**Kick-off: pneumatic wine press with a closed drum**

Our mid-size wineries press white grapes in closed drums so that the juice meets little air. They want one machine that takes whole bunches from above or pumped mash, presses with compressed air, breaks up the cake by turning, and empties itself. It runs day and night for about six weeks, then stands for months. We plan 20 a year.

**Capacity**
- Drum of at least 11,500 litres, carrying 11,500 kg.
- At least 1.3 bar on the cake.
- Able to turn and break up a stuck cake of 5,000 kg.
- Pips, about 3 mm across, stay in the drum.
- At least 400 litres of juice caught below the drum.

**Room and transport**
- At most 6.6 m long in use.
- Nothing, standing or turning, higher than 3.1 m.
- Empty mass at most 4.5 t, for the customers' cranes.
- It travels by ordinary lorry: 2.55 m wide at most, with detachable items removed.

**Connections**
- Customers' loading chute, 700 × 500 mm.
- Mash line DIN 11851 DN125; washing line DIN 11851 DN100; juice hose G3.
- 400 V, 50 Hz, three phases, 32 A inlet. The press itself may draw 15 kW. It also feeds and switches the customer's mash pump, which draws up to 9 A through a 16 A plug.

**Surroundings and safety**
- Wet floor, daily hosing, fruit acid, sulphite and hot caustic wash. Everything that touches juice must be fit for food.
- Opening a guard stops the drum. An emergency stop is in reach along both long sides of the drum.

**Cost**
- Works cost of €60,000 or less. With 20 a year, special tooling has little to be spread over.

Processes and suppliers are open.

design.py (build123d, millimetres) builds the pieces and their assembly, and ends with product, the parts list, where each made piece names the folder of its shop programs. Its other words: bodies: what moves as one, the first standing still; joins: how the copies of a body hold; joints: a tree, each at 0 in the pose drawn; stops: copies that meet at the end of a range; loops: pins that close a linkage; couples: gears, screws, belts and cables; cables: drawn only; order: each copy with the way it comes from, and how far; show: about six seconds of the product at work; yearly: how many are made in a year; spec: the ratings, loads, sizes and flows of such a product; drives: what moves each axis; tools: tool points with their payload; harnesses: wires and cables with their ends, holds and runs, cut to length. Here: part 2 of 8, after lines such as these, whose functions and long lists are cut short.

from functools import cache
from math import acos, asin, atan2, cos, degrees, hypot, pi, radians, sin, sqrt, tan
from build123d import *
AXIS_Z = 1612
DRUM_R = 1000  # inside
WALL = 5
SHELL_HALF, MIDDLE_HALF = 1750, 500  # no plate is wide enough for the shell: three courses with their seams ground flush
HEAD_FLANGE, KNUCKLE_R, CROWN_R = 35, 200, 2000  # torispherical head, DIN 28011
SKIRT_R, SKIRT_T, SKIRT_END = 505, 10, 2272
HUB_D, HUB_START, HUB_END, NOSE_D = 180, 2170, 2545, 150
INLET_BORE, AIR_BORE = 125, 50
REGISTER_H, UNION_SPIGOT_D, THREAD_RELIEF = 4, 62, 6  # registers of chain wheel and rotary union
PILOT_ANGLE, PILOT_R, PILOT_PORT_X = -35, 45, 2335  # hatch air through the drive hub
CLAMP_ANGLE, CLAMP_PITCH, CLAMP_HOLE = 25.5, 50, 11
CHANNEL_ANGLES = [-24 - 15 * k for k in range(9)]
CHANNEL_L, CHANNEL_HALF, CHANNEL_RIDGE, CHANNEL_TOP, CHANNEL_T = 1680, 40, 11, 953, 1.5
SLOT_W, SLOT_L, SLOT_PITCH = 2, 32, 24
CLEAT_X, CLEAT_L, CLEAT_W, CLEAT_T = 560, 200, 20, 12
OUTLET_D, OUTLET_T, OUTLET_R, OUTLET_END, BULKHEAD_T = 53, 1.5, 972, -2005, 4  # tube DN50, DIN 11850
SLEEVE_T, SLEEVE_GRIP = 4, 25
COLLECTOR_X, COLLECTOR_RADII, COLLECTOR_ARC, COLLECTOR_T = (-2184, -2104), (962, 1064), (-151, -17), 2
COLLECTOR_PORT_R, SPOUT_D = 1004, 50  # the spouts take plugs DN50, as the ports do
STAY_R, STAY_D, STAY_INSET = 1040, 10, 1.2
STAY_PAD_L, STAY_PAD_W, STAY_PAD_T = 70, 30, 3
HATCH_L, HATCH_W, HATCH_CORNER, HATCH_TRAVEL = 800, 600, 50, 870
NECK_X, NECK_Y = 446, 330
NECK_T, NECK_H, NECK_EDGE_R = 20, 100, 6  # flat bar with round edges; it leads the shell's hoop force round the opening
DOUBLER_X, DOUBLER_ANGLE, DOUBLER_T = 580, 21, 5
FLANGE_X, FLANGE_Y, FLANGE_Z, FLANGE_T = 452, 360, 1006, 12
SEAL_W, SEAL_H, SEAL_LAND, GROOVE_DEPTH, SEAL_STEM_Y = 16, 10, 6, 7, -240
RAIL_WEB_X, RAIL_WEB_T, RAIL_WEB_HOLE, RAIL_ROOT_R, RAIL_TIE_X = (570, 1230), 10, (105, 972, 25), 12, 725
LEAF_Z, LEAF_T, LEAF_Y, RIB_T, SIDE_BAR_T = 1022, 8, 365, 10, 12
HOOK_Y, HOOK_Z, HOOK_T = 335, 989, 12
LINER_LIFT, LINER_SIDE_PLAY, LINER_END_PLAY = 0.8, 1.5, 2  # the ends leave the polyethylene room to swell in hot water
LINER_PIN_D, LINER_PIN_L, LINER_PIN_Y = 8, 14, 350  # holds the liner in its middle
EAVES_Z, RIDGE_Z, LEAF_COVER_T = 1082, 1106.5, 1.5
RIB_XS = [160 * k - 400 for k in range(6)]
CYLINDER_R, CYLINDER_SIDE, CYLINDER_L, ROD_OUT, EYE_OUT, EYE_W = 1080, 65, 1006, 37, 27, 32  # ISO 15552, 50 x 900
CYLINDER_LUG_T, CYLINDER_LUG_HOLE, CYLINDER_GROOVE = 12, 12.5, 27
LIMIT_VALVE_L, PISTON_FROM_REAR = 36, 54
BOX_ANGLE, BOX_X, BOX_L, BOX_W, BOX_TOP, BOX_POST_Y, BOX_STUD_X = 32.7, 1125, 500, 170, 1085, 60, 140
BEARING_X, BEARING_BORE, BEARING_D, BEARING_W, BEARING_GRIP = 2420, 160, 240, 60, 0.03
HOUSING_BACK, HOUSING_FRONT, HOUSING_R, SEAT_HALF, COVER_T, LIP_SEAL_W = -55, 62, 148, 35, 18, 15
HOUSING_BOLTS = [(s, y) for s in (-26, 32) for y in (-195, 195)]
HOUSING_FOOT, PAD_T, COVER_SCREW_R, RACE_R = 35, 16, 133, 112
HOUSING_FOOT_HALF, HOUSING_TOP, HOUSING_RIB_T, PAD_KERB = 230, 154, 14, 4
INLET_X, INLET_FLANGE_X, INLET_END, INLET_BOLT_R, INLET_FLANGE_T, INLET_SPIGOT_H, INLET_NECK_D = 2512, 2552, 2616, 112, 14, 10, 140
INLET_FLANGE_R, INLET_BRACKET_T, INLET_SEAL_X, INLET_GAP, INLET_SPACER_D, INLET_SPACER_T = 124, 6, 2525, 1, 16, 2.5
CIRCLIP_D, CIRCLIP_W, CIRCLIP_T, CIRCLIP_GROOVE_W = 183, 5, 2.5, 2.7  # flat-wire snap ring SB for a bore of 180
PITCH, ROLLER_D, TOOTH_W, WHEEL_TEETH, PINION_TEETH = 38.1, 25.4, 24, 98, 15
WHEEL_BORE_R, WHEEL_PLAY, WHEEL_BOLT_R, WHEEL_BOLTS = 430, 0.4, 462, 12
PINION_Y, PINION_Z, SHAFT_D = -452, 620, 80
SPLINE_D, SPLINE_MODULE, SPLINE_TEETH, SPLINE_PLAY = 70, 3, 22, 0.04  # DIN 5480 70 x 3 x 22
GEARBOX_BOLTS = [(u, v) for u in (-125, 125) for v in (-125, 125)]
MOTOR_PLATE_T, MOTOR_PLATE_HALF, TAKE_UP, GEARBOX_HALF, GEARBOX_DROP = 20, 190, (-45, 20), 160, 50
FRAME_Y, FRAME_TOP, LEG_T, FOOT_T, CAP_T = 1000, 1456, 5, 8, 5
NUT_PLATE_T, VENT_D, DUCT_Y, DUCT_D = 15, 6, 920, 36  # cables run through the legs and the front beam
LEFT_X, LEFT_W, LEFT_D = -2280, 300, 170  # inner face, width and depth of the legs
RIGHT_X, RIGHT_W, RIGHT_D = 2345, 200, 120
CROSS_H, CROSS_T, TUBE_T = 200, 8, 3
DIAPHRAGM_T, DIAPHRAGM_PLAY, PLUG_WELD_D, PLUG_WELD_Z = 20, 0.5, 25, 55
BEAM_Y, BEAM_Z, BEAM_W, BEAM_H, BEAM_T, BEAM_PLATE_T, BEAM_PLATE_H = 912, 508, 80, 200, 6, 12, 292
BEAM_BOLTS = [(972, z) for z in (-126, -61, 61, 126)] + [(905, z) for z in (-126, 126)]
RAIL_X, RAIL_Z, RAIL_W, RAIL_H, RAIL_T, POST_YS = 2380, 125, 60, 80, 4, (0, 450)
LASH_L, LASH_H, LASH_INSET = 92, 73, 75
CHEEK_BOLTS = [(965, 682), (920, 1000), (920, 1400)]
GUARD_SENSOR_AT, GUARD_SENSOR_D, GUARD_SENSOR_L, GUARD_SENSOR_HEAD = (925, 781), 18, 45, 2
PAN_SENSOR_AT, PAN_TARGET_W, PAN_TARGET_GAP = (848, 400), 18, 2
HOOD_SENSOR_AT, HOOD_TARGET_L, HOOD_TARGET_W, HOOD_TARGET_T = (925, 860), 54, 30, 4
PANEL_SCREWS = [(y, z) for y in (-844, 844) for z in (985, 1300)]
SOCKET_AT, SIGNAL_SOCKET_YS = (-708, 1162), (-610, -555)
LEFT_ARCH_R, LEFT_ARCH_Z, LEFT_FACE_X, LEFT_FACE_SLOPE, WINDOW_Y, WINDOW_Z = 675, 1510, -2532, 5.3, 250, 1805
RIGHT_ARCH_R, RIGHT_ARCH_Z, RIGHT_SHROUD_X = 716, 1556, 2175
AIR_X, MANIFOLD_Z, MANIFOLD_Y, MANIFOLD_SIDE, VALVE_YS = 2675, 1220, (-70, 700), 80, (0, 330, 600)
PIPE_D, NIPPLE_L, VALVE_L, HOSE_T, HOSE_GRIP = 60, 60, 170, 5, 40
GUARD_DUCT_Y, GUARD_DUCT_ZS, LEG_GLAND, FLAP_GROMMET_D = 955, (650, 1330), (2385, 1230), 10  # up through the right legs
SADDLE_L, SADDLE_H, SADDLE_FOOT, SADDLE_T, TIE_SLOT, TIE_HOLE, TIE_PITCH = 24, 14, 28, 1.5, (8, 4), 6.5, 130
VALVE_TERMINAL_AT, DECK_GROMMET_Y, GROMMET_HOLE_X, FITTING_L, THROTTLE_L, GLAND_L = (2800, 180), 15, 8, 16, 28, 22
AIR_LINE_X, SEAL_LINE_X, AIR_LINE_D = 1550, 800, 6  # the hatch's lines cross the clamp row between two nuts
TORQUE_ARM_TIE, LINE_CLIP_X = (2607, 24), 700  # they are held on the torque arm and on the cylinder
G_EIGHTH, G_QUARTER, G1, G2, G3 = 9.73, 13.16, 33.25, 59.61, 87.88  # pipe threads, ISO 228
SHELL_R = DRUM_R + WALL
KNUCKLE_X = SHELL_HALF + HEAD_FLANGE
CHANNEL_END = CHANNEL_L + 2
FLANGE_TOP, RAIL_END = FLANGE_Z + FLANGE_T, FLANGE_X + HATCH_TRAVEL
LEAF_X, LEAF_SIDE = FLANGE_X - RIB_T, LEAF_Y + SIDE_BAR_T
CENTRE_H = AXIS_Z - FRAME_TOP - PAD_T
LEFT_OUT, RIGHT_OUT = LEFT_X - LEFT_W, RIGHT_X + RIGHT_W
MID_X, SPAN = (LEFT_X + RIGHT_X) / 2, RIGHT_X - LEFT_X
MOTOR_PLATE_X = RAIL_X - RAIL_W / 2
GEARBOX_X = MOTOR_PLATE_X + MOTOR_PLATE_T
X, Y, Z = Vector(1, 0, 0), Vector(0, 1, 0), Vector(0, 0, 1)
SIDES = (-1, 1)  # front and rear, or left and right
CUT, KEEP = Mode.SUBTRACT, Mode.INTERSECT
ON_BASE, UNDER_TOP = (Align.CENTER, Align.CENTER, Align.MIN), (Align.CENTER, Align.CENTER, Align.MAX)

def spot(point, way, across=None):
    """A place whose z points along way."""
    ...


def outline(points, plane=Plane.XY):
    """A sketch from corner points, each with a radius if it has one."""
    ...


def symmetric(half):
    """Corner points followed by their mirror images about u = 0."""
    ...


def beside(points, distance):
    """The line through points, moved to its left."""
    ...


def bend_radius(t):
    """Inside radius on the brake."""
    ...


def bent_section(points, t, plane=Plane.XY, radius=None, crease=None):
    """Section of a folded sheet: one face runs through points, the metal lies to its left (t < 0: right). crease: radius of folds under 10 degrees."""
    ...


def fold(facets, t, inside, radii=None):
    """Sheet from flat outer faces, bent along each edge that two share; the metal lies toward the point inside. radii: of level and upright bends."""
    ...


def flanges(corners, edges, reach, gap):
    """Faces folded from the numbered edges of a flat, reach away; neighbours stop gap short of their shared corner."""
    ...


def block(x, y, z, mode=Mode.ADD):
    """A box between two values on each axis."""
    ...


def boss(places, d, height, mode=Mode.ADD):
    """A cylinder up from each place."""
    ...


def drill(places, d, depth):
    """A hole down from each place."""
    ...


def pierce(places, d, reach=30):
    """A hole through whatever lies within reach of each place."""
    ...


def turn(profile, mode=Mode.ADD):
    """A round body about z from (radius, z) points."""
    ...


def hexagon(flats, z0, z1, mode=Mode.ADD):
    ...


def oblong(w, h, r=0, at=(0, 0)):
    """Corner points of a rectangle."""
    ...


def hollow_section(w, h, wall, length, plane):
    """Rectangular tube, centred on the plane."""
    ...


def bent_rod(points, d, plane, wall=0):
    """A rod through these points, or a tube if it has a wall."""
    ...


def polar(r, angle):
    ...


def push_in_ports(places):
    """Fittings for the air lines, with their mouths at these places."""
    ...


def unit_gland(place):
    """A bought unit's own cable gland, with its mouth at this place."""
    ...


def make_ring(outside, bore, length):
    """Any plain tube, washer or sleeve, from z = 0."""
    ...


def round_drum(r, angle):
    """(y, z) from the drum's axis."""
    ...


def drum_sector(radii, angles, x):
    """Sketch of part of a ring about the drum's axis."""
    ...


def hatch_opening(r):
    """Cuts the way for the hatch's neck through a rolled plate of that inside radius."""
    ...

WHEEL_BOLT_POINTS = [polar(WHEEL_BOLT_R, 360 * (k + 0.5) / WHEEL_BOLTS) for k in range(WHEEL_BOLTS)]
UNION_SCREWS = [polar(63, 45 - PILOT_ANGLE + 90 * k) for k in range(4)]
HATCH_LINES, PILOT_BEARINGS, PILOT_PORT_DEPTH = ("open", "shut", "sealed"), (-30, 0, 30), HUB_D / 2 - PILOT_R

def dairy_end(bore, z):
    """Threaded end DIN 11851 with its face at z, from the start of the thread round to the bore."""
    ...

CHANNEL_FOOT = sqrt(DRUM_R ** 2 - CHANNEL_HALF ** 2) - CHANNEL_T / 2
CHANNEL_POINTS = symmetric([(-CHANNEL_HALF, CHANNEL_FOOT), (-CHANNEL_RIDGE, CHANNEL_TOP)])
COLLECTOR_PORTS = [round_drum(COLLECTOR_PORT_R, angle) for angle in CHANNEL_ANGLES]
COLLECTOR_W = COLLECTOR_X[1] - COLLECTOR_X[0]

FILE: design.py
def make_drain_channel():
    with BuildPart() as part:
        extrude(bent_section(CHANNEL_POINTS, CHANNEL_T, Plane.YZ), CHANNEL_L / 2, both=True)
        for side in SIDES:
            middle = (0, side * (CHANNEL_HALF + CHANNEL_RIDGE) / 2, (CHANNEL_FOOT + CHANNEL_TOP) / 2)
            with BuildSketch(Plane(middle, X, (0, side * (CHANNEL_FOOT - CHANNEL_TOP), CHANNEL_RIDGE - CHANNEL_HALF))):
                with GridLocations(SLOT_PITCH, 0, CHANNEL_L // SLOT_PITCH - 1, 1):
                    Rectangle(SLOT_W, SLOT_L)
            extrude(amount=2 * CHANNEL_T, both=True, mode=CUT)
        pierce([(side * CLEAT_X, 0, CHANNEL_TOP) for side in SIDES], 9, 5)
    return part.part


def make_channel_cleat():
    with BuildPart() as part:
        Box(CLEAT_L, CLEAT_W, CLEAT_T, align=UNDER_TOP)
        pierce([(0, 0)], 8)  # M8
    return part.part


def make_channel_nose():
    length = SHELL_HALF - CHANNEL_END - 4
    with BuildPart() as part:
        loft([outline(symmetric([(CHANNEL_HALF + 1, DRUM_R + 1), (CHANNEL_RIDGE, CHANNEL_TOP)]), Plane.YZ),
              outline(symmetric([(10, DRUM_R + 1), (5, DRUM_R - 7)]), Plane.YZ.offset(length))], ruled=True)
        boss([spot((0, 0, 0), X, -Z)], 2 * DRUM_R, length, KEEP)
    return part.part


def make_channel_bulkhead():
    with BuildPart() as part:
        with BuildSketch(Plane.YZ):
            add(outline(symmetric([(CHANNEL_HALF + 6, SHELL_R), (OUTLET_D / 2, OUTLET_R - OUTLET_D / 2 - 4, 20)])))
            Circle(DRUM_R, mode=KEEP)
            with Locations((0, OUTLET_R + 3)):
                Circle(20, mode=CUT)
        extrude(amount=-BULKHEAD_T)
    return part.part


def make_outlet_pipe():
    return make_ring(OUTLET_D, OUTLET_D - 2 * OUTLET_T, -OUTLET_END - CHANNEL_END - BULKHEAD_T)


def make_collector_stub():
    return make_ring(OUTLET_D, OUTLET_D - 2 * OUTLET_T, SLEEVE_GRIP + 4)


def make_outlet_sleeve():
    """Offset hose from an outlet pipe to its stub on the collector."""
    length, step = OUTLET_END - COLLECTOR_X[1] - SLEEVE_GRIP - 4, COLLECTOR_PORT_R - OUTLET_R
    with BuildPart() as part:
        for d, mode in ((OUTLET_D + 2 * SLEEVE_T, Mode.ADD), (OUTLET_D, CUT)):
            stations = [(SLEEVE_GRIP, 0), (0, 0), (-length, step), (-length - SLEEVE_GRIP, step)]
            loft([Face(Wire.make_circle(d / 2, Plane((x, 0, z), Y, X))) for x, z in stations[1:3]], ruled=True, mode=mode)
            boss([spot((x, 0, z), X, Y) for x, z in stations[1::2]], d, SLEEVE_GRIP, mode)
    return part.part


@cache
def make_hose_clip(d):
    with BuildPart() as part:
        Cylinder(d / 2 + 0.8, 12)
        block((d / 2 - 2, d / 2 + 9), (-11, 11), (-6, 6))
        pierce([(0, 0)], d)
    return part.part


def make_collector_wall():
    with BuildPart() as part:
        extrude(drum_sector(COLLECTOR_RADII, COLLECTOR_ARC, 0), COLLECTOR_T, dir=X)
        pierce([spot((0, *p), X) for p in COLLECTOR_PORTS], OUTLET_D - 2 * OUTLET_T)
    return part.part


def collector_band(r):
    extrude(drum_sector((r, r + COLLECTOR_T), COLLECTOR_ARC, 0), COLLECTOR_W / 2 - COLLECTOR_T, both=True)


def make_collector_inner_band():
    with BuildPart() as part:
        collector_band(COLLECTOR_RADII[0])
    return part.part


def make_collector_outer_band():
    with BuildPart() as part:
        collector_band(COLLECTOR_RADII[1] - COLLECTOR_T)
        pierce([Rot((a + b) / 2, 0, 0) * Pos(0, 0, COLLECTOR_RADII[1]) for a, b in zip(CHANNEL_ANGLES[2:6], CHANNEL_ANGLES[3:])], SPOUT_D)
    return part.part


def make_collector_cap():
    with BuildPart() as part:
        Box(COLLECTOR_W, COLLECTOR_T, COLLECTOR_RADII[1] - COLLECTOR_RADII[0])
    return part.part


STAY_RISE, STAY_FOOT = STAY_R - DRUM_R + KNUCKLE_R, (KNUCKLE_R + WALL + STAY_PAD_T) / sqrt(2)
STAY_KNEE = -KNUCKLE_X - STAY_RISE - COLLECTOR_X[1]
STAY_LINE = [(0, 0), (STAY_KNEE, 0, 20), (STAY_KNEE + STAY_RISE - STAY_FOOT, STAY_FOOT - STAY_RISE)]


def make_collector_stay():
    """Its slanted leg points at the middle of the knuckle, so that it ends square on the head."""
    with BuildPart() as part:
        bent_rod(STAY_LINE, STAY_D, Plane.XZ)
    return part.part


def make_stay_pad():
    r = KNUCKLE_R + WALL
    half = degrees(STAY_PAD_L / 2 / r)
    with BuildPart() as part:
        extrude(drum_sector((r, r + STAY_PAD_T), (-half, half), 0), STAY_PAD_W / 2, both=True)
    return part.part


def make_channel_plug():
    neck = OUTLET_D / 2 - OUTLET_T
    with BuildPart() as part:
        turn([(0, -12), (neck - 2, -12), (neck + 0.2, -6), (neck + 0.2, 0), (31, 0), (31, 6), (9, 8), (9, 20), (13, 22), (13, 36), (0, 36)])
    return part.part


# ======================================================================== Hatch
STOP_XS, STOP_Y, STOP_Z = {-1: -FLANGE_X, 1: RAIL_END}, FLANGE_Y - 12, FLANGE_Z + FLANGE_T / 2
SEAL_Z = FLANGE_TOP - GROOVE_DEPTH
LINER_X, LINER_SLOT, SLIDEWAY_Y = LEAF_X - LINER_END_PLAY, (FLANGE_Z - LINER_LIFT, FLANGE_TOP + 0.05), HOOK_Y - 2 * LINER_SIDE_PLAY
ROOF_SLOPE = (RIDGE_Z - EAVES_Z) / LEAF_SIDE
ROOF_SCREWS = [spot((0, side * 345, RIDGE_Z - 345 * ROOF_SLOPE), (0, side * ROOF_SLOPE, 1)) * Pos(0, 0, LEAF_COVER_T) for side in SIDES]
LEAF_SCREW_POINTS = [(x, z) for x in (-417, 0, 417) for z in (1016, 1058)]
ROD_POINT = round_drum(CYLINDER_R, CLAMP_ANGLE)
CYLINDER_PORTS = [spot((x, -CYLINDER_SIDE / 2, 0), -Y) for x in (20, CYLINDER_L - 20)]
BLOCK_HALF = BOX_STUD_X + 15
# End of the valve box, y of the block's port, and height of the hole that its line passes
BOX_HOLES = {"front": (-1, 9, 54), "seal": (-1, 27, 28), "to limit": (-1, -27, 54), "from limit": (-1, -9, 54),
             "open": (1, -27, 28), "shut": (1, -9, 28), "sealed": (1, 9, 28), "rear": (1, 27, 54)}
BLOCK_PORTS = {name: spot((end * (BLOCK_HALF + FITTING_L), y, 7), X * end) for name, (end, y, _) in BOX_HOLES.items()}
LIMIT_PORTS = {name: spot((LIMIT_VALVE_L / 2 + FITTING_L, -out, -14), X) for name, out in (("from limit", 14), ("to limit", 30))}


def make_neck_side():
    with BuildPart() as part:
        extrude(outline(oblong(NECK_T, NECK_H, NECK_EDGE_R), Plane.YZ), NECK_X, both=True)
    return part.part


def make_neck_end():
    """A straight tie across the opening, in line with the hoop force."""
    with BuildPart() as part:
        extrude(outline(oblong(NECK_T, NECK_H, NECK_EDGE_R), Plane.XZ), NECK_Y - NECK_T, both=True)
    return part.part


def make_hatch_doubler():
    """Inside the shell, welded to the neck and seal-welded all round."""
    with BuildPart() as part:
        extrude(drum_sector((DRUM_R - DOUBLER_T, DRUM_R), (-DOUBLER_ANGLE, DOUBLER_ANGLE), 0), DOUBLER_X, both=True)
        hatch_opening(DRUM_R - DOUBLER_T)
    return part.part


def seal_loop(inner, outer, z):
    """Sketch of a band round the hatch's opening, between two distances from its edge."""
    with BuildSketch(Plane.XY.offset(z)) as sketch:
        RectangleRounded(HATCH_L + 2 * outer, HATCH_W + 2 * outer, HATCH_CORNER + outer)
        RectangleRounded(HATCH_L + 2 * inner, HATCH_W + 2 * inner, HATCH_CORNER + inner, mode=CUT)
    return sketch.sketch


SEAL_STEM = spot((HATCH_L / 2 + SEAL_LAND + SEAL_W - 3, SEAL_STEM_Y, SEAL_Z + 3.5), X)


def make_hatch_flange():
    """One plate with the two rails of the open leaf, so that the liners cross no seam. Slideways and groove are milled on the welded drum."""
    half = [(FLANGE_Y, -FLANGE_X), (FLANGE_Y, RAIL_END), (NECK_Y - RAIL_WEB_T, RAIL_END), (NECK_Y - RAIL_WEB_T, FLANGE_X, RAIL_ROOT_R)]
    with BuildPart() as part:
        extrude(outline(symmetric(half), Plane((0, 0, SHELL_R), -Y, Z)), FLANGE_TOP - SHELL_R)
        extrude(outline(oblong(HATCH_L, HATCH_W, HATCH_CORNER), Plane.XY.offset(SHELL_R)), FLANGE_TOP - SHELL_R, mode=CUT)
        for side in SIDES:
            block((-FLANGE_X, RAIL_END), (side * SLIDEWAY_Y, side * FLANGE_Y), (SHELL_R, FLANGE_Z), CUT)
        extrude(seal_loop(SEAL_LAND, SEAL_LAND + SEAL_W, SEAL_Z), GROOVE_DEPTH, mode=CUT)
        block((SEAL_STEM.position.X, FLANGE_X), (SEAL_STEM_Y - 3, SEAL_STEM_Y + 3), (SEAL_Z, FLANGE_TOP), CUT)  # for the seal's stem
        drill([spot((x, side * STOP_Y, STOP_Z), X * end) for end, x in STOP_XS.items() for side in SIDES], 6, 16)  # M6
    return part.part


def make_hatch_seal():
    """Inflatable silicone loop, drawn slack: 2.5 bar can lift it 4, and the leaf lies 1.8 above it at most."""
    with BuildPart() as part:
        extrude(seal_loop(SEAL_LAND - 0.1, SEAL_LAND + SEAL_W + 0.1, SEAL_Z), SEAL_H)
        boss([SEAL_STEM], 6, 55)
        extrude(seal_loop(SEAL_LAND + 2, SEAL_LAND + SEAL_W - 2, SEAL_Z + 1.5), SEAL_H - 3.5, mode=CUT)
        boss([SEAL_STEM], 3, 55, CUT)
    return part.part


def make_rail_post():
    """One web under each rail; it holds the rail straight while it is milled."""
    feet = [(y, sqrt(SHELL_R ** 2 - y ** 2) + 0.02) for y in (NECK_Y - RAIL_WEB_T, NECK_Y)]
    with BuildPart() as part:
        extrude(outline([*feet, (NECK_Y, SHELL_R), (NECK_Y - RAIL_WEB_T, SHELL_R)], Plane.YZ), (RAIL_WEB_X[1] - RAIL_WEB_X[0]) / 2, both=True)
        x, z, d = RAIL_WEB_HOLE
        pierce([spot((end * x, NECK_Y, z), Y) for end in SIDES], d)  # drains, and way of the seal's air line
    return part.part


def make_hatch_stop():
    with BuildPart() as part:
        block((0, 10), (-12, 12), (HOOK_Z + 4 - STOP_Z, 8))
        pierce([spot((0, 0, 0), X)], 6.6)
    return part.part


def make_leaf_plate():
    with BuildPart() as part:
        Box(2 * LEAF_X, 2 * LEAF_Y, LEAF_T, align=ON_BASE)
    return part.part


def make_leaf_rib():
    with BuildPart() as part:
        extrude(outline(symmetric([(LEAF_Y, LEAF_Z + LEAF_T), (LEAF_Y, RIDGE_Z - LEAF_Y * ROOF_SLOPE), (0, RIDGE_Z, 40)]), Plane.YZ), RIB_T / 2, both=True)
        drill(ROOF_SCREWS, 5, 14)  # M5
    return part.part


END_RIB_HALF = [(FLANGE_Y + 2, LEAF_Z), (FLANGE_Y + 2, FLANGE_Z - 2), (HOOK_Y, FLANGE_Z - 2), (HOOK_Y, HOOK_Z), (LEAF_SIDE, HOOK_Z), (LEAF_SIDE, EAVES_Z, 4), (0, RIDGE_Z, 40)]


def make_leaf_end():
    with BuildPart() as part:
        extrude(outline(symmetric(END_RIB_HALF), Plane.YZ), RIB_T)
    return part.part


def make_leaf_drive_end():
    y, z = ROD_POINT
    with BuildPart() as part:
        extrude(outline(symmetric(END_RIB_HALF), Plane.YZ), RIB_T)
        extrude(outline([(-LEAF_SIDE, HOOK_Z), (y - 2, z - 26, 14), (y - 30, z + 2, 14), (-LEAF_SIDE, EAVES_Z - 8)], Plane.YZ), RIB_T)
        pierce([spot((0, y, z), X)], 17)
    return part.part


def make_leaf_side_bar():
    with BuildPart() as part:
        block((-LEAF_X, LEAF_X), (LEAF_Y, LEAF_SIDE), (HOOK_Z, EAVES_Z - 3))
        pierce([spot((x, LEAF_Y, z), Y) for x, z in LEAF_SCREW_POINTS], 6)  # M6
    return part.part


def make_leaf_hook():
    with BuildPart() as part:
        block((-LEAF_X, LEAF_X), (HOOK_Y, LEAF_Y), (HOOK_Z, HOOK_Z + HOOK_T))
        drill([(0, LINER_PIN_Y, HOOK_Z + HOOK_T)], LINER_PIN_D, HOOK_T)
    return part.part


def make_slide_liner():
    with BuildPart() as part:
        block((-LINER_X, LINER_X), (HOOK_Y, LEAF_Y), (HOOK_Z + HOOK_T, LEAF_Z))
        block((-LINER_X, LINER_X), (HOOK_Y, FLANGE_Y + LINER_SIDE_PLAY), LINER_SLOT, CUT)
        drill([(0, LINER_PIN_Y, LINER_SLOT[0])], LINER_PIN_D, HOOK_T)
    return part.part


def make_liner_pin():
    with BuildPart() as part:
        Cylinder(LINER_PIN_D / 2, LINER_PIN_L, align=ON_BASE)
    return part.part


def make_leaf_cover():
    with BuildPart() as part:
        extrude(bent_section(symmetric([(-LEAF_SIDE, FLANGE_Z - 4), (-LEAF_SIDE, EAVES_Z), (0, RIDGE_Z)]), LEAF_COVER_T, Plane.YZ), LEAF_X - 6, both=True)
        pierce([Pos(x, 0, 0) * screw for x in RIB_XS for screw in ROOF_SCREWS], 5.5, 5)
        pierce([spot((x, side * LEAF_SIDE, z), Y) for side in SIDES for x, z in LEAF_SCREW_POINTS], 7, 5)
    return part.part


def make_hatch_cylinder():
    """ISO 15552 profile cylinder with its rear eye; x = 0 on the front face."""
    with BuildPart() as part:
        extrude(outline(oblong(CYLINDER_SIDE - 6, CYLINDER_SIDE - 6, 10), Plane.YZ), CYLINDER_L)
        for side in SIDES:
            block((0, CYLINDER_L), (side * CYLINDER_GROOVE, side * 35), (-8, 8), CUT)  # sensor grooves
        for x in (0, CYLINDER_L - 40):
            extrude(outline(oblong(CYLINDER_SIDE, CYLINDER_SIDE, 6), Plane.YZ.offset(x)), 40)
        boss([spot((0, 0, 0), -X)], 40, 12)
        extrude(outline([(CYLINDER_L, -14), (CYLINDER_L + EYE_OUT + 14, -14, 13), (CYLINDER_L + EYE_OUT + 14, 14, 13), (CYLINDER_L, 14)], Plane.XZ), EYE_W / 2, both=True)
        pierce([spot((CYLINDER_L + EYE_OUT, 0, 0), Y)], 12.1)
        boss([spot((-12, 0, 0), X)], 20.1, 60, CUT)
        boss([spot((40, 0, 0), X)], 50, CYLINDER_L - 80, CUT)
        drill(CYLINDER_PORTS, G_QUARTER, 12.5)
        boss([spot((x, -20, 0), X) for x in (20, CYLINDER_L - 40)], 6, 20, CUT)
    return part.part


def make_hatch_piston_rod():
    """z = 0 at the shoulder behind the thread M16 x 1.5."""
    back = 42 - ROD_OUT - CYLINDER_L
    with BuildPart() as part:
        turn([(0, back), (24.95, back), (24.95, back + 24), (10, back + 24), (10, 0), (8, 0), (8, 28), (0, 28)])
    return part.part


def make_line_clip():
    """Sits in the cylinder's groove; z along the line, x toward the groove's floor."""
    with BuildPart() as part:
        extrude(outline([(AIR_LINE_D, -5), (AIR_LINE_D, 5), (-5, 5, 4), (-5, -5, 4)]), 8, both=True)
        pierce([(0, 0)], AIR_LINE_D)
    return part.part


def make_limit_valve():
    """Clamped in the cylinder's groove, where the piston's magnet stands when the leaf is shut; y = 0 on the groove's floor."""
    half = LIMIT_VALVE_L / 2
    with BuildPart() as part:
        block((-half, half), (0, -6), (-8, 8))
        block((-half, half), (-4, -22), (-22, -5))
        block((-half, half), (-22, -38), (-22, -7))
        push_in_ports(LIMIT_PORTS.values())
    return part.part


def make_cylinder_lug():
    foot = sqrt(SHELL_R ** 2 - (EYE_W / 2) ** 2) - CYLINDER_R
    with BuildPart() as part:
        extrude(outline([(-22, foot), (36, foot), (10, 17, 14), (-18, 17, 14)], Plane.XZ), CYLINDER_LUG_T / 2, both=True)
        pierce([spot((0, 0, 0), Y)], CYLINDER_LUG_HOLE)
    return part.part


def make_valve_box_base():
    top = BOX_TOP - SHELL_R - 4
    with BuildPart() as part:
        extrude(bent_section(symmetric([(-BOX_L / 2, top), (-BOX_L / 2, 0)]), 3, Plane.XZ), BOX_W / 2 - 2, both=True)
        pierce([spot((end * BOX_L / 2, y, z), X) for end, y, z in BOX_HOLES.values()], 12)
    return part.part


def make_valve_box_cover():
    with BuildPart() as part:
        extrude(bent_section(symmetric([(BOX_W / 2, SHELL_R - 1 - BOX_TOP), (BOX_W / 2, 0)]), 1.5, Plane.YZ), BOX_L / 2, both=True)
        pierce([(0, side * BOX_POST_Y) for side in SIDES], 6.6)
    return part.part


def make_valve_box_post():
    with BuildPart() as part:
        Cylinder(7, BOX_TOP - SHELL_R - 4.5, align=UNDER_TOP)
        drill([(0, 0)], 6, 16)  # M6
    return part.part


def make_hatch_valve_block():
    """Subplate with two pilot check valves, the seal's valve and its regulator. The seal fills only once the limit valve passes air, and empties before the leaf opens.
    The line "sealed" carries the seal's pressure back while the limit valve is worked."""
    with BuildPart() as part:
        Box(2 * BLOCK_HALF, 70, 14, align=ON_BASE)
        with Locations(*[(x, 0, 14) for x in (-90, -40, 10)]):
            Box(36, 64, 42, align=ON_BASE)
        boss([(75, 0, 14)], 42, 50)
        pierce([(side * BOX_STUD_X, 0) for side in SIDES], 6.6)
        push_in_ports(BLOCK_PORTS.values())
    return part.part


# ======================================================================== Bearings, inlet and rotary union
COVER_SCREWS = [polar(COVER_SCREW_R, 30 + 60 * k) for k in range(6)]
INLET_BOLTS = [polar(INLET_BOLT_R, 45 + 90 * k) for k in range(4)]
SEAT_R, SEAL_R = BEARING_D / 2, HUB_D / 2 + LIP_SEAL_W
HOUSING_BORE = [(SEAL_R + 0.7, HOUSING_BACK), (SEAL_R, HOUSING_BACK + 2), (SEAL_R, -SEAT_HALF), (SEAT_R, -SEAT_HALF), (SEAT_R, HOUSING_FRONT - 2), (SEAT_R + 2, HOUSING_FRONT)]


def housing_casting(stock=0):
    """Barrel, foot, two ribs and the boss on top, before any bore; stock lies on both faces and round the foot."""
    foot, middle = HOUSING_FOOT - CENTRE_H, (HOUSING_BOLTS[0][0] + HOUSING_BOLTS[-1][0]) / 2
    with BuildPart() as part:
        with BuildSketch(Plane.XY.offset(HOUSING_BACK - stock)) as sketch:
            Circle(HOUSING_R)
            split(bisect_by=Plane.YZ.offset(-CENTRE_H))
            add(outline([(p[1], p[0]) for p in symmetric([(HOUSING_FOOT_HALF + stock, -CENTRE_H - stock), (HOUSING_FOOT_HALF + stock, foot)])]))
            fillet([v for v in sketch.vertices() if abs(v.X - foot) < 0.1 and abs(v.Y) < HOUSING_R], 25)
            add(outline(oblong(20, 40, 3, (HOUSING_TOP - 10, 0))))
        extrude(amount=HOUSING_FRONT - HOUSING_BACK + 2 * stock)
        rib = symmetric([(HOUSING_FOOT_HALF - 10, foot), (HOUSING_R - 25, 70)])
        extrude(outline([p[::-1] for p in rib], Plane.XY.offset(middle)), HOUSING_RIB_T / 2, both=True)
    return part.part


def make_bearing_housing():
    """Plummer block: z out along the shaft from the bearing's middle, x up. Seat 240 H7, seal seat 210 H8."""
    with BuildPart() as part:
        add(housing_casting())
        turn([(0, HOUSING_BACK), *HOUSING_BORE, (0, HOUSING_FRONT)], CUT)
        drill([spot((HOUSING_FOOT - CENTRE_H, y, s), X) for s, y in HOUSING_BOLTS], 22, HOUSING_FOOT)
        drill([(*p, HOUSING_FRONT) for p in COVER_SCREWS], 10, 24)  # M10
        drill([spot((HOUSING_TOP, 0, 0), X)], 5, HOUSING_TOP - SEAT_R + 2)  # to the bearing's grease groove
        drill([spot((HOUSING_TOP, 0, 0), X)], G_EIGHTH, 10)  # G1/8
        drill([spot((HOUSING_TOP, 0, SEAT_HALF), X)], 12, 18)  # M12, for an eye bolt
    return part.part


def make_bearing_cover():
    top, seal, spigot, gap = HOUSING_FRONT + COVER_T, NOSE_D / 2 + LIP_SEAL_W, BEARING_D / 2 - 0.05, NOSE_D / 2 + 2
    with BuildPart() as part:
        turn([(RACE_R - 1, SEAT_HALF), (spigot - 1, SEAT_HALF), (spigot, SEAT_HALF + 2), (spigot, HOUSING_FRONT), (HOUSING_R - 2, HOUSING_FRONT), (HOUSING_R - 2, top - 1),
              (HOUSING_R - 3, top), (seal + 0.7, top), (seal, top - 2), (seal, top - LIP_SEAL_W), (gap, top - LIP_SEAL_W), (gap, HOUSING_FRONT), (RACE_R - 1, HOUSING_FRONT)])
        pierce([(*p, top) for p in COVER_SCREWS], 11)
    return part.part


def make_bearing_inner_ring():
    """With its two rows of rollers as one band."""
    with BuildPart() as part:
        Sphere(RACE_R - 0.05)
        Cylinder(RACE_R, BEARING_W - 8, mode=KEEP)
        Cylinder(HUB_D / 2, BEARING_W)
        pierce([(0, 0)], BEARING_BORE, BEARING_W)
    return part.part


def make_bearing_outer_ring():
    with BuildPart() as part:
        Cylinder(BEARING_D / 2, BEARING_W)
        Sphere(RACE_R, mode=CUT)
    return part.part


def make_locating_ring():
    return make_ring(BEARING_D - 0.2, 222, SEAT_HALF - BEARING_W / 2)


def make_lock_nut():
    """KM 32."""
    with BuildPart() as part:
        turn([(BEARING_BORE / 2, 0), (91, 0), (105, 8), (105, 25), (BEARING_BORE / 2, 25)])
        with PolarLocations(105, 4):
            Box(14, 16, 60, mode=CUT)
    return part.part


def make_lip_seal(shaft):
    """Its open side, with the lip, lies at z = 0."""
    r = shaft / 2
    with BuildPart() as part:
        turn([(r + LIP_SEAL_W, 0), (r + LIP_SEAL_W, LIP_SEAL_W), (r + 2, LIP_SEAL_W), (r, 5), (r, 3), (r + 4, 3), (r + 5, 12), (r + 12, 12), (r + 12, 0)])
    return part.part


def make_grease_nipple():
    with BuildPart() as part:
        turn([(0, -6), (G_EIGHTH / 2, -6), (G_EIGHTH / 2, 0), (2.5, 4), (2.5, 8), (3.25, 10), (2, 12), (0, 12)])
        hexagon(11, 0, 4)
    return part.part


def make_inlet_socket():
    """Stands still on the turning hub. Its seal faces the must, and a circlip takes the seal's thrust. Threaded end DIN 11851 DN125, Rd 160 x 1/4."""
    seal, gap, back, neck = NOSE_D / 2 + LIP_SEAL_W, NOSE_D / 2 + INLET_GAP, INLET_FLANGE_X - INLET_FLANGE_T, INLET_FLANGE_X + INLET_SPIGOT_H
    end = dairy_end(INLET_BORE, INLET_END)
    with BuildPart() as part:
        turn([(seal, INLET_X + 2), (seal + 0.7, INLET_X), (99, INLET_X), (100, INLET_X + 1), (100, back), (INLET_FLANGE_R, back), (INLET_FLANGE_R, INLET_FLANGE_X),
              (82, INLET_FLANGE_X), (82, neck), (INLET_NECK_D / 2, neck), (INLET_NECK_D / 2, end[0][1]), *end, (INLET_BORE / 2, HUB_END + 5), (gap, HUB_END + 5),
              (gap, INLET_SEAL_X + LIP_SEAL_W), (seal, INLET_SEAL_X + LIP_SEAL_W)])
        drill([(0, 0, INLET_SEAL_X)], CIRCLIP_D, CIRCLIP_GROOVE_W)
        drill([(*p, INLET_FLANGE_X) for p in INLET_BOLTS], 12, INLET_FLANGE_T)  # M12
    return part.part


def make_inlet_circlip():
    r = CIRCLIP_D / 2
    with BuildPart() as part:
        turn([(r - CIRCLIP_W, -CIRCLIP_T), (r, -CIRCLIP_T), (r, 0), (r - CIRCLIP_W, 0)])
        block((0, r), (-8, 8), (-CIRCLIP_T, 0), CUT)
    return part.part


def make_inlet_spacer():
    """Two of them tie the bracket to the bearing housing, level with the axis: they take the 2650 N with which the must pushes the socket off."""
    return make_ring(INLET_SPACER_D, INLET_SPACER_D - 2 * INLET_SPACER_T, INLET_FLANGE_X - BEARING_X - HOUSING_FRONT - COVER_T)


INLET_FOOT_BOLTS, INLET_TIES = [(y, FRAME_TOP - 40) for y in (-175, 175)], COVER_SCREWS[1::3]


def make_inlet_bracket():
    with BuildPart() as part:
        line = [(-INLET_FLANGE_X, AXIS_Z + 135), (-INLET_FLANGE_X, FRAME_TOP + 30), (LEFT_OUT, FRAME_TOP - 2), (LEFT_OUT, FRAME_TOP - 65)]
        extrude(bent_section(line, -INLET_BRACKET_T, Plane.XZ), 205, both=True)
        pierce([spot((-INLET_FLANGE_X, 0, AXIS_Z), X)], 165)
        pierce([spot((-INLET_FLANGE_X, y, AXIS_Z + z), X) for y, z in INLET_BOLTS] + [spot((LEFT_OUT, *p), X) for p in INLET_FOOT_BOLTS], 13.5)
        pierce([spot((-INLET_FLANGE_X, y, AXIS_Z + z), X) for z, y in INLET_TIES], 11)
    return part.part


UNION_PORT_Z, UNION_PIN_X = AXIS_Z - 115, HUB_END + 50
UNION_PILOT_PORTS = [spot((0, -55 - FITTING_L, z), -Y) for z in (45, 65, 85)]


def make_union_rotor():
    with BuildPart() as part:
        spigot = UNION_SPIGOT_D / 2 - 0.03
        turn([(AIR_BORE / 2, -REGISTER_H), (spigot, -REGISTER_H), (spigot, 0), (NOSE_D / 2 - 1, 0), (NOSE_D / 2 - 1, 14),
              (52, 14), (52, 29.9), (40, 29.9), (40, 100), (AIR_BORE / 2, 100)])
        pierce(UNION_SCREWS, 9)
        boss([polar(PILOT_R, a) for a in PILOT_BEARINGS], 6, 20, CUT)
    return part.part


def make_union_housing():
    """z along the drum's axis from the hub's end, x up. Hose tail and torque pin point down."""
    tail = spot((0, 0, AIR_X - HUB_END), -X)
    with BuildPart() as part:
        turn([(0, 30), (55, 30), (55, 165), (48, 172), (0, 172)])
        boss([tail], PIPE_D, AXIS_Z - UNION_PORT_Z)
        boss([spot((0, 0, UNION_PIN_X - HUB_END), -X)], 16, 100)
        push_in_ports(UNION_PILOT_PORTS)
        boss([(0, 0, 30)], 80.1, 70.1, CUT)
        boss([(0, 0, 30)], AIR_BORE + 6, 132, CUT)
        boss([tail], AIR_BORE, AXIS_Z - UNION_PORT_Z, CUT)
    return part.part


TORQUE_ARM_BOLTS = [(y, FRAME_TOP - 45) for y in (-20, 20)]


TORQUE_ARM_Z = AXIS_Z - 85


def make_torque_arm():
    with BuildPart() as part:
        extrude(bent_section([(RIGHT_OUT, FRAME_TOP - 65), (RIGHT_OUT, TORQUE_ARM_Z), (UNION_PIN_X + 20, TORQUE_ARM_Z)], -5, Plane.XZ), 35, both=True)
        pierce([(UNION_PIN_X, 0, TORQUE_ARM_Z)], 17)
        pierce([(*TORQUE_ARM_TIE, TORQUE_ARM_Z)], TIE_HOLE)
        pierce([spot((RIGHT_OUT, *p), X) for p in TORQUE_ARM_BOLTS], 9)
    return part.part


# ======================================================================== Chain drive. Sketches lie in (y, z).
def pitch_radius(teeth):
    return PITCH / 2 / sin(pi / teeth)


CHAIN_CENTRES = hypot(PINION_Y, PINION_Z - AXIS_Z)
CHAIN_HEADING = degrees(atan2(PINION_Z - AXIS_Z, PINION_Y))
PINION_WRAP = 2 * degrees(acos((pitch_radius(WHEEL_TEETH) - pitch_radius(PINION_TEETH)) / CHAIN_CENTRES))
WHEEL_LINKS, PINION_LINKS = WHEEL_TEETH * (1 - PINION_WRAP / 360), PINION_TEETH * PINION_WRAP / 360
LINKS = round(WHEEL_LINKS + PINION_LINKS + 2 * CHAIN_CENTRES * sin(radians(PINION_WRAP / 2)) / PITCH)
SPAN_LINKS = (LINKS - WHEEL_LINKS - PINION_LINKS) / 2
WHEEL_PHASE = 90 + PILOT_ANGLE  # a tooth gap of the wheel lies here
FIRST_ROLLER = (WHEEL_PHASE - CHAIN_HEADING - PINION_WRAP / 2) * WHEEL_TEETH / 360 % 1  # links from where the chain runs on
PINION_PHASE = CHAIN_HEADING - PINION_WRAP / 2 + (FIRST_ROLLER - WHEEL_LINKS - SPAN_LINKS) % 1 * 360 / PINION_TEETH


def chain_point(links):
    """Where the chain lies so many links after it runs onto the wheel."""
    def wheel(angle):
        return Vector(polar(pitch_radius(WHEEL_TEETH), angle))

    def pinion(angle):
        return Vector(polar(pitch_radius(PINION_TEETH), angle)) + Vector(PINION_Y, PINION_Z - AXIS_Z)

    on, off = CHAIN_HEADING + PINION_WRAP / 2, CHAIN_HEADING - PINION_WRAP / 2
    if links < WHEEL_LINKS:
        return wheel(on + links * 360 / WHEEL_TEETH)
    if links < WHEEL_LINKS + SPAN_LINKS:
        return wheel(off) + (pinion(off) - wheel(off)) * ((links - WHEEL_LINKS) / SPAN_LINKS)
    if links < LINKS - SPAN_LINKS:
        return pinion(off + (links - WHEEL_LINKS - SPAN_LINKS) * 360 / PINION_TEETH)
    return wheel(on) + (pinion(on) - wheel(on)) * ((LINKS - links) / SPAN_LINKS)

def tooth_gap(teeth, past=4):
    """A roller seat of 0.505 d on the root circle of ISO 606, with straight flanks that run on past the tips; it lies on +x."""
    seat, flank = 0.505 * ROLLER_D, radians(22 + 135 / teeth)
    root, tip = pitch_radius(teeth) - ROLLER_D / 2 + seat - seat / sin(flank), tip_radius(teeth) + past
    return [(tip, -(tip - root) * tan(flank)), (root, 0, seat), (tip, (tip - root) * tan(flank))]


def sprocket_outline(teeth):
    return outline([(*polar(hypot(*p[:2]), degrees(atan2(p[1], p[0])) + 360 * k / teeth), *p[2:]) for k in range(teeth) for p in tooth_gap(teeth, 0)])


def tip_radius(teeth):
    return pitch_radius(teeth) * cos(pi / teeth) + 9


def rim_outline(teeth):
    """The teeth are relieved on both sides, so that the chain runs on."""
    r = tip_radius(teeth)
    return [(r - 14, 0), (r, 3), (r, TOOTH_W - 3), (r - 14, TOOTH_W)]


def make_chain_wheel():
    with BuildPart() as part:
        turn([(WHEEL_BORE_R, 0), *rim_outline(WHEEL_TEETH), (WHEEL_BORE_R, TOOTH_W)])
        extrude(sprocket_outline(WHEEL_TEETH), TOOTH_W, mode=KEEP)
        pierce(WHEEL_BOLT_POINTS, 17.5)
    return part.part


PINION_L, PINION_BORE = 76, SPLINE_D - 2 * SPLINE_MODULE


def spline_outline(root_d, tip_d, play=0):
    """Corner points round the shaft's teeth, with a gap on +x. Their involute flanks of 30 degrees are drawn straight."""
    pitch, middle = 360 / SPLINE_TEETH, (SPLINE_D - 1.1 * SPLINE_MODULE) / 2
    flank = [(d / 2, pitch / 4 - degrees(((d / 2 - middle) * tan(radians(30)) + play / 2) / middle)) for d in (root_d, tip_d)]
    return [polar(r, pitch * (k + 0.5) + side * half) for k in range(SPLINE_TEETH) for side in SIDES for r, half in flank[::-side]]


PINION_SPLINE = spline_outline(PINION_BORE - 0.2 * SPLINE_MODULE, SPLINE_D)


def make_chain_pinion():
    with BuildPart() as part:
        bore, hub_r = PINION_BORE / 2, 55
        turn([(bore, 1), (bore + 1, 0), *rim_outline(PINION_TEETH), (hub_r, TOOTH_W, 3), (hub_r, PINION_L - 2), (hub_r - 2, PINION_L), (bore + 1.5, PINION_L), (bore, PINION_L - 1.5)])
        extrude(sprocket_outline(PINION_TEETH), PINION_L, mode=KEEP)
        extrude(outline(PINION_SPLINE), PINION_L, mode=CUT)
    return part.part


def make_chain():
    rollers = [chain_point(FIRST_ROLLER + k) for k in range(LINKS)]
    ring = [(p.X, p.Y) for p in rollers[-1:] + rollers + rollers[:1]]
    with BuildPart() as part:  # the link plates of each side are one band
        for z in (-ROLLER_D / 2 - 11, ROLLER_D / 2):
            extrude(outline(beside(ring, -16)[1:-1], Plane.XY.offset(z)), 11)
            extrude(outline(beside(ring, 16)[1:-1], Plane.XY.offset(z)), 11, mode=CUT)
        with Locations(*rollers):
            Cylinder(ROLLER_D / 2, ROLLER_D)
    return part.part


GEAR_MOTOR_GLAND = Pos(445, -138, 58 + GLAND_L)


def make_gear_motor():
    """Three planetary stages in line with a brake motor IEC 100; x = 0 on its mounting face. Drawn back 100 and lowered, it leaves under the deck."""
    face = spot((0, 0, 0), X)
    with BuildPart() as part:
        extrude(outline(oblong(2 * GEARBOX_HALF, 2 * GEARBOX_HALF, 25), Plane.YZ), 40)
        for d, length in ((292, 120), (230, 250), (200, 330), (176, 600)):  # output bearings and last stage, first stages, adapter, motor
            boss([face], d, length)
        with Locations(*[face * Rot(0, 0, 15 * k) * Pos(0, 0, 470) for k in range(12)]):
            Box(198, 4, 230)  # cooling fins
        boss([face * Pos(0, 0, 595)], 200, 165)  # brake and fan cowl
        block((380, 510), (-160, -70), (-58, 58))  # terminal box
        unit_gland(GEAR_MOTOR_GLAND)
        boss([spot((290, 0, 0), way) for way in (-Z, Z, Y)], 27, 108)  # oil drain, breather and level plug
        drill([(200, 0, 115)], 16, 28)  # M16, for an eye bolt
        drill([spot((0, 0, 0), -X)], SHAFT_D + 0.1, 100)
        drill([spot((0, *p), -X) for p in GEARBOX_BOLTS], 20, 36)  # M20
    return part.part


def make_gear_motor_shaft():
    back = GEARBOX_X - SKIRT_END + 99.9
    with BuildPart() as part:
        boss([(0, 0, PINION_L)], SHAFT_D, back - PINION_L)
        extrude(outline(spline_outline(*(d - 0.2 * SPLINE_MODULE for d in (PINION_BORE, SPLINE_D)), SPLINE_PLAY), Plane.XY.offset(1)), PINION_L - 1)
        boss([(0, 0)], 20, 44, CUT)  # M20
    return part.part


def make_gearbox_bolt():
    """Flange bolt DIN 6921 M20 x 50."""
    with BuildPart() as part:
        turn([(0, -50), (10, -50), (10, 0), (21.5, 0), (21.5, 3), (15, 6), (0, 6)])
        hexagon(27, 0, 17)
    return part.part


def make_pinion_washer():
    return make_ring(80, 21, 8)


CHAIN_GUARD_X = SKIRT_END - 32
CHAIN_GUARD_POSTS = [(-690, 700), (-110, 560)]
CHAIN_GUARD_EDGE = [(-740, 1450), (-740, 470), (-160, 470), (560, 1090), (690, 1450)]


def make_chain_guard():
    face = [(CHAIN_GUARD_X, y, z) for y, z in CHAIN_GUARD_EDGE]
    with BuildPart() as part:
        fold([face, *flanges(face, range(4), X * (RIGHT_X - CHAIN_GUARD_X - 3), 2)], 1.5, (RIGHT_X, 0, 1200))
        pierce([spot((CHAIN_GUARD_X, 0, AXIS_Z), X)], 2 * SKIRT_R + 16, 5)
        pierce([spot((CHAIN_GUARD_X, *p), X) for p in CHAIN_GUARD_POSTS], 9, 5)
    return part.part


def make_chain_guard_back():
    """Closes the guard between cross head and motor plate."""
    with BuildPart() as part:
        extrude(outline(CHAIN_GUARD_EDGE, Plane.YZ), -1.5)
        block((-2, 0), (-FRAME_Y, POST_YS[0] - RAIL_H / 2), (0, PINION_Z + MOTOR_PLATE_HALF), CUT)
    return part.part


def make_chain_guard_post():
    with BuildPart() as part:
        Cylinder(12.5, MOTOR_PLATE_X - CHAIN_GUARD_X - 1.5, align=UNDER_TOP)
        drill([(0, 0)], 8, 22)  # M8
    return part.part


# ======================================================================== Frame
LEGS = {-1: (LEFT_X - LEFT_W / 2, LEFT_W, LEFT_D), 1: (RIGHT_X + RIGHT_W / 2, RIGHT_W, RIGHT_D)}  # middle, width, depth
INNER_X = {-1: LEFT_X, 1: RIGHT_X}
LEG_H, CROSS_Z = FRAME_TOP - FOOT_T - CAP_T, FRAME_TOP - CROSS_H / 2
SHROUD_FEET = {-1: (-2393, LEFT_ARCH_R + 14), 1: (LEGS[1][0], RIGHT_ARCH_R + 14)}  # middle between the screws
SHROUD_SCREW_X = 70
DECK_SCREW_XS = (2700, 2880)
PAD_SEAT_HALF = HOUSING_FOOT_HALF + 0.1


def leg(end, side):
    """A folded channel, open toward the middle of the press; y = 0 on its outer face."""
    _, w, d = LEGS[end]
    extrude(bent_section(symmetric([(w / 2, -side * d), (w / 2, 0)]), side * LEG_T, Plane.XY.offset(FOOT_T)), LEG_H)
    pierce([spot((-end * w / 2, side * (y - FRAME_Y), BEAM_Z + z), X) for y, z in BEAM_BOLTS], 17.5)
    pierce([spot((-end * w / 2, side * (y - FRAME_Y), z), X) for y, z in CHEEK_BOLTS], 10)  # M10
    pierce([spot((-end * w / 2, side * (GUARD_SENSOR_AT[0] - FRAME_Y), GUARD_SENSOR_AT[1]), X)], GUARD_SENSOR_D)  # M18 x 1
    pierce([spot((wall * w / 2, side * (DUCT_Y - FRAME_Y), BEAM_Z), X) for wall in {-end, 1}], DUCT_D)
    if end < 0:
        pierce([spot((-w / 2, y - side * FRAME_Y, z), X) for y, z in PANEL_SCREWS if y * side > 0], 6)  # M6
    else:
        pierce([spot((wall * w / 2, side * (GUARD_DUCT_Y - FRAME_Y), z), X) for wall, z in zip((1, -1), GUARD_DUCT_ZS)], DUCT_D)
        pierce([spot((w / 2, side * (HOOD_SENSOR_AT[0] - FRAME_Y), HOOD_SENSOR_AT[1]), X)], GUARD_SENSOR_D)  # M18 x 1


def make_front_left_leg():
    with BuildPart() as part:
        leg(-1, -1)
    return part.part


def make_rear_left_leg():
    with BuildPart() as part:
        leg(-1, 1)
        pierce([spot((-LEFT_W / 2, PAN_SENSOR_AT[0] - FRAME_Y, PAN_SENSOR_AT[1]), X)], GUARD_SENSOR_D)  # M18 x 1
    return part.part


def make_front_right_leg():
    with BuildPart() as part:
        leg(1, -1)
        pierce([spot((LEG_GLAND[0] - LEGS[1][0], 0, LEG_GLAND[1]), Y)], 16, 10)  # M16 x 1.5
    return part.part


def make_rear_right_leg():
    with BuildPart() as part:
        leg(1, 1)
    return part.part


@cache
def make_plate(length, width, t, corner=0):
    """Any plain plate, from z = 0."""
    with BuildPart() as part:
        extrude(outline(oblong(length, width, corner)), t)
    return part.part


def make_left_leg_plate():
    """y up from its middle."""
    with BuildPart() as part:
        Box(LEFT_W - 2 * LEG_T, LEG_H, LEG_T, align=ON_BASE)
        pierce([(0, SOCKET_AT[1] - FOOT_T - LEG_H / 2)], DUCT_D)
    return part.part


def make_right_leg_plate():
    return make_plate(RIGHT_W - 2 * LEG_T, LEG_H, LEG_T)


def make_left_leg_cap():
    return make_plate(LEFT_W, LEFT_D, CAP_T, 8)


def make_right_leg_cap():
    return make_plate(RIGHT_W, RIGHT_D, CAP_T, 8)


def make_left_foot():
    with BuildPart() as part:
        extrude(outline(oblong(LEFT_W, LEFT_D + 36, 8, (0, -LEFT_D / 2 - 18))), FOOT_T)
        pierce([(side * 100, -LEFT_D - 17) for side in SIDES], 14)  # anchors
    return part.part


def make_right_foot():
    with BuildPart() as part:
        extrude(outline(oblong(RIGHT_W + 100, 180, 4, (0, -90))), FOOT_T)
        pierce([(side * 60, -152) for side in SIDES], 14)  # anchors
    return part.part


def make_nut_plate():
    with BuildPart() as part:
        block((-NUT_PLATE_T / 2, NUT_PLATE_T / 2), (FRAME_Y - RIGHT_D + LEG_T + 2, FRAME_Y - LEG_T - bend_radius(LEG_T)), (-BEAM_PLATE_H / 2, BEAM_PLATE_H / 2))
        pierce([spot((0, DUCT_Y, 0), X)], DUCT_D)
        pierce([spot((0, *p), X) for p in BEAM_BOLTS], 16)  # M16
    return part.part


def cross_head(end):
    middle, w, d = LEGS[end]
    x, y = SHROUD_FEET[end]
    hollow_section(w, CROSS_H, CROSS_T, 2 * (FRAME_Y - d), Plane.XZ)
    pierce([(end * (BEARING_X + s) - middle, across, CROSS_H / 2) for s, across in HOUSING_BOLTS], 22, 12)
    pierce([(x - middle + i * SHROUD_SCREW_X, side * y, CROSS_H / 2) for i in SIDES for side in SIDES], 6, 12)  # M6
    pierce([spot((web * w / 2, 0, k * PLUG_WELD_Z), X) for web in SIDES for k in SIDES], PLUG_WELD_D, 12)  # filled by the diaphragm's plug welds


def make_left_cross_head():
    with BuildPart() as part:
        cross_head(-1)
        pierce([spot((-LEFT_W / 2, y, z - CROSS_Z), X) for y, z in INLET_FOOT_BOLTS], 12)  # M12
    return part.part


def make_right_cross_head():
    with BuildPart() as part:
        cross_head(1)
        pierce([spot((RIGHT_W / 2, y, z - CROSS_Z), X) for y, z in TORQUE_ARM_BOLTS], 8)  # M8
    return part.part


def diaphragm(end):
    """Stands in the cross head under the bearing, tight against the top wall, and leads the bearing's load into both webs."""
    w, h = (size - 2 * CROSS_T - DIAPHRAGM_PLAY for size in (LEGS[end][1], CROSS_H))
    extrude(outline(oblong(w, h, 2 * CROSS_T), Plane.XZ), DIAPHRAGM_T / 2, both=True)


def make_left_diaphragm():
    with BuildPart() as part:
        diaphragm(-1)
    return part.part


def make_right_diaphragm():
    with BuildPart() as part:
        diaphragm(1)
    return part.part


def make_bearing_pad():
    """The housing's foot lies between two kerbs."""
    with BuildPart() as part:
        block((HOUSING_BACK - 4, HOUSING_FRONT - 1), (-HOUSING_FOOT_HALF - 20, HOUSING_FOOT_HALF + 20), (0, PAD_T + PAD_KERB))
        block((-HOUSING_R, HOUSING_R), (-PAD_SEAT_HALF, PAD_SEAT_HALF), (PAD_T, PAD_T + PAD_KERB), CUT)
        pierce(HOUSING_BOLTS, 20)  # M20
    return part.part


@cache
def make_tube(w, h, wall, length):
    """Any rectangular tube that is welded shut, with its vent; centred, along z."""
    with BuildPart() as part:
        hollow_section(w, h, wall, length, Plane.XY)
        pierce([spot((0, -h / 2, 100 - length / 2), Y)], VENT_D, 2 * wall)
    return part.part


POST_Z = (RAIL_Z + RAIL_H / 2, FRAME_TOP - CROSS_H)


def make_low_rail():
    return make_tube(RAIL_W, RAIL_H, RAIL_T, 2 * (FRAME_Y - RIGHT_D))


def make_frame_post():
    return make_tube(RAIL_W, RAIL_H, RAIL_T, POST_Z[1] - POST_Z[0])


def make_beam():
    return make_tube(BEAM_W, BEAM_H, BEAM_T, SPAN - 2 * BEAM_PLATE_T)


def make_beam_plate():
    with BuildPart() as part:
        extrude(outline(oblong(126, BEAM_PLATE_H, 6, (BEAM_Y + 15, 0)), Plane.YZ), BEAM_PLATE_T / 2, both=True)
        pierce([spot((0, *p), X) for p in BEAM_BOLTS], 17.5)
        pierce([spot((0, DUCT_Y, 0), X)], DUCT_D)
    return part.part


def make_lashing_lug():
    with BuildPart() as part:
        extrude(outline(symmetric([(LASH_L / 2, 0), (LASH_L / 2, LASH_H, 16)]), Plane.XZ), 4, both=True)
        extrude(outline(oblong(54, 30, 8, (0, 31)), Plane.XZ), 4, both=True, mode=CUT)
    return part.part
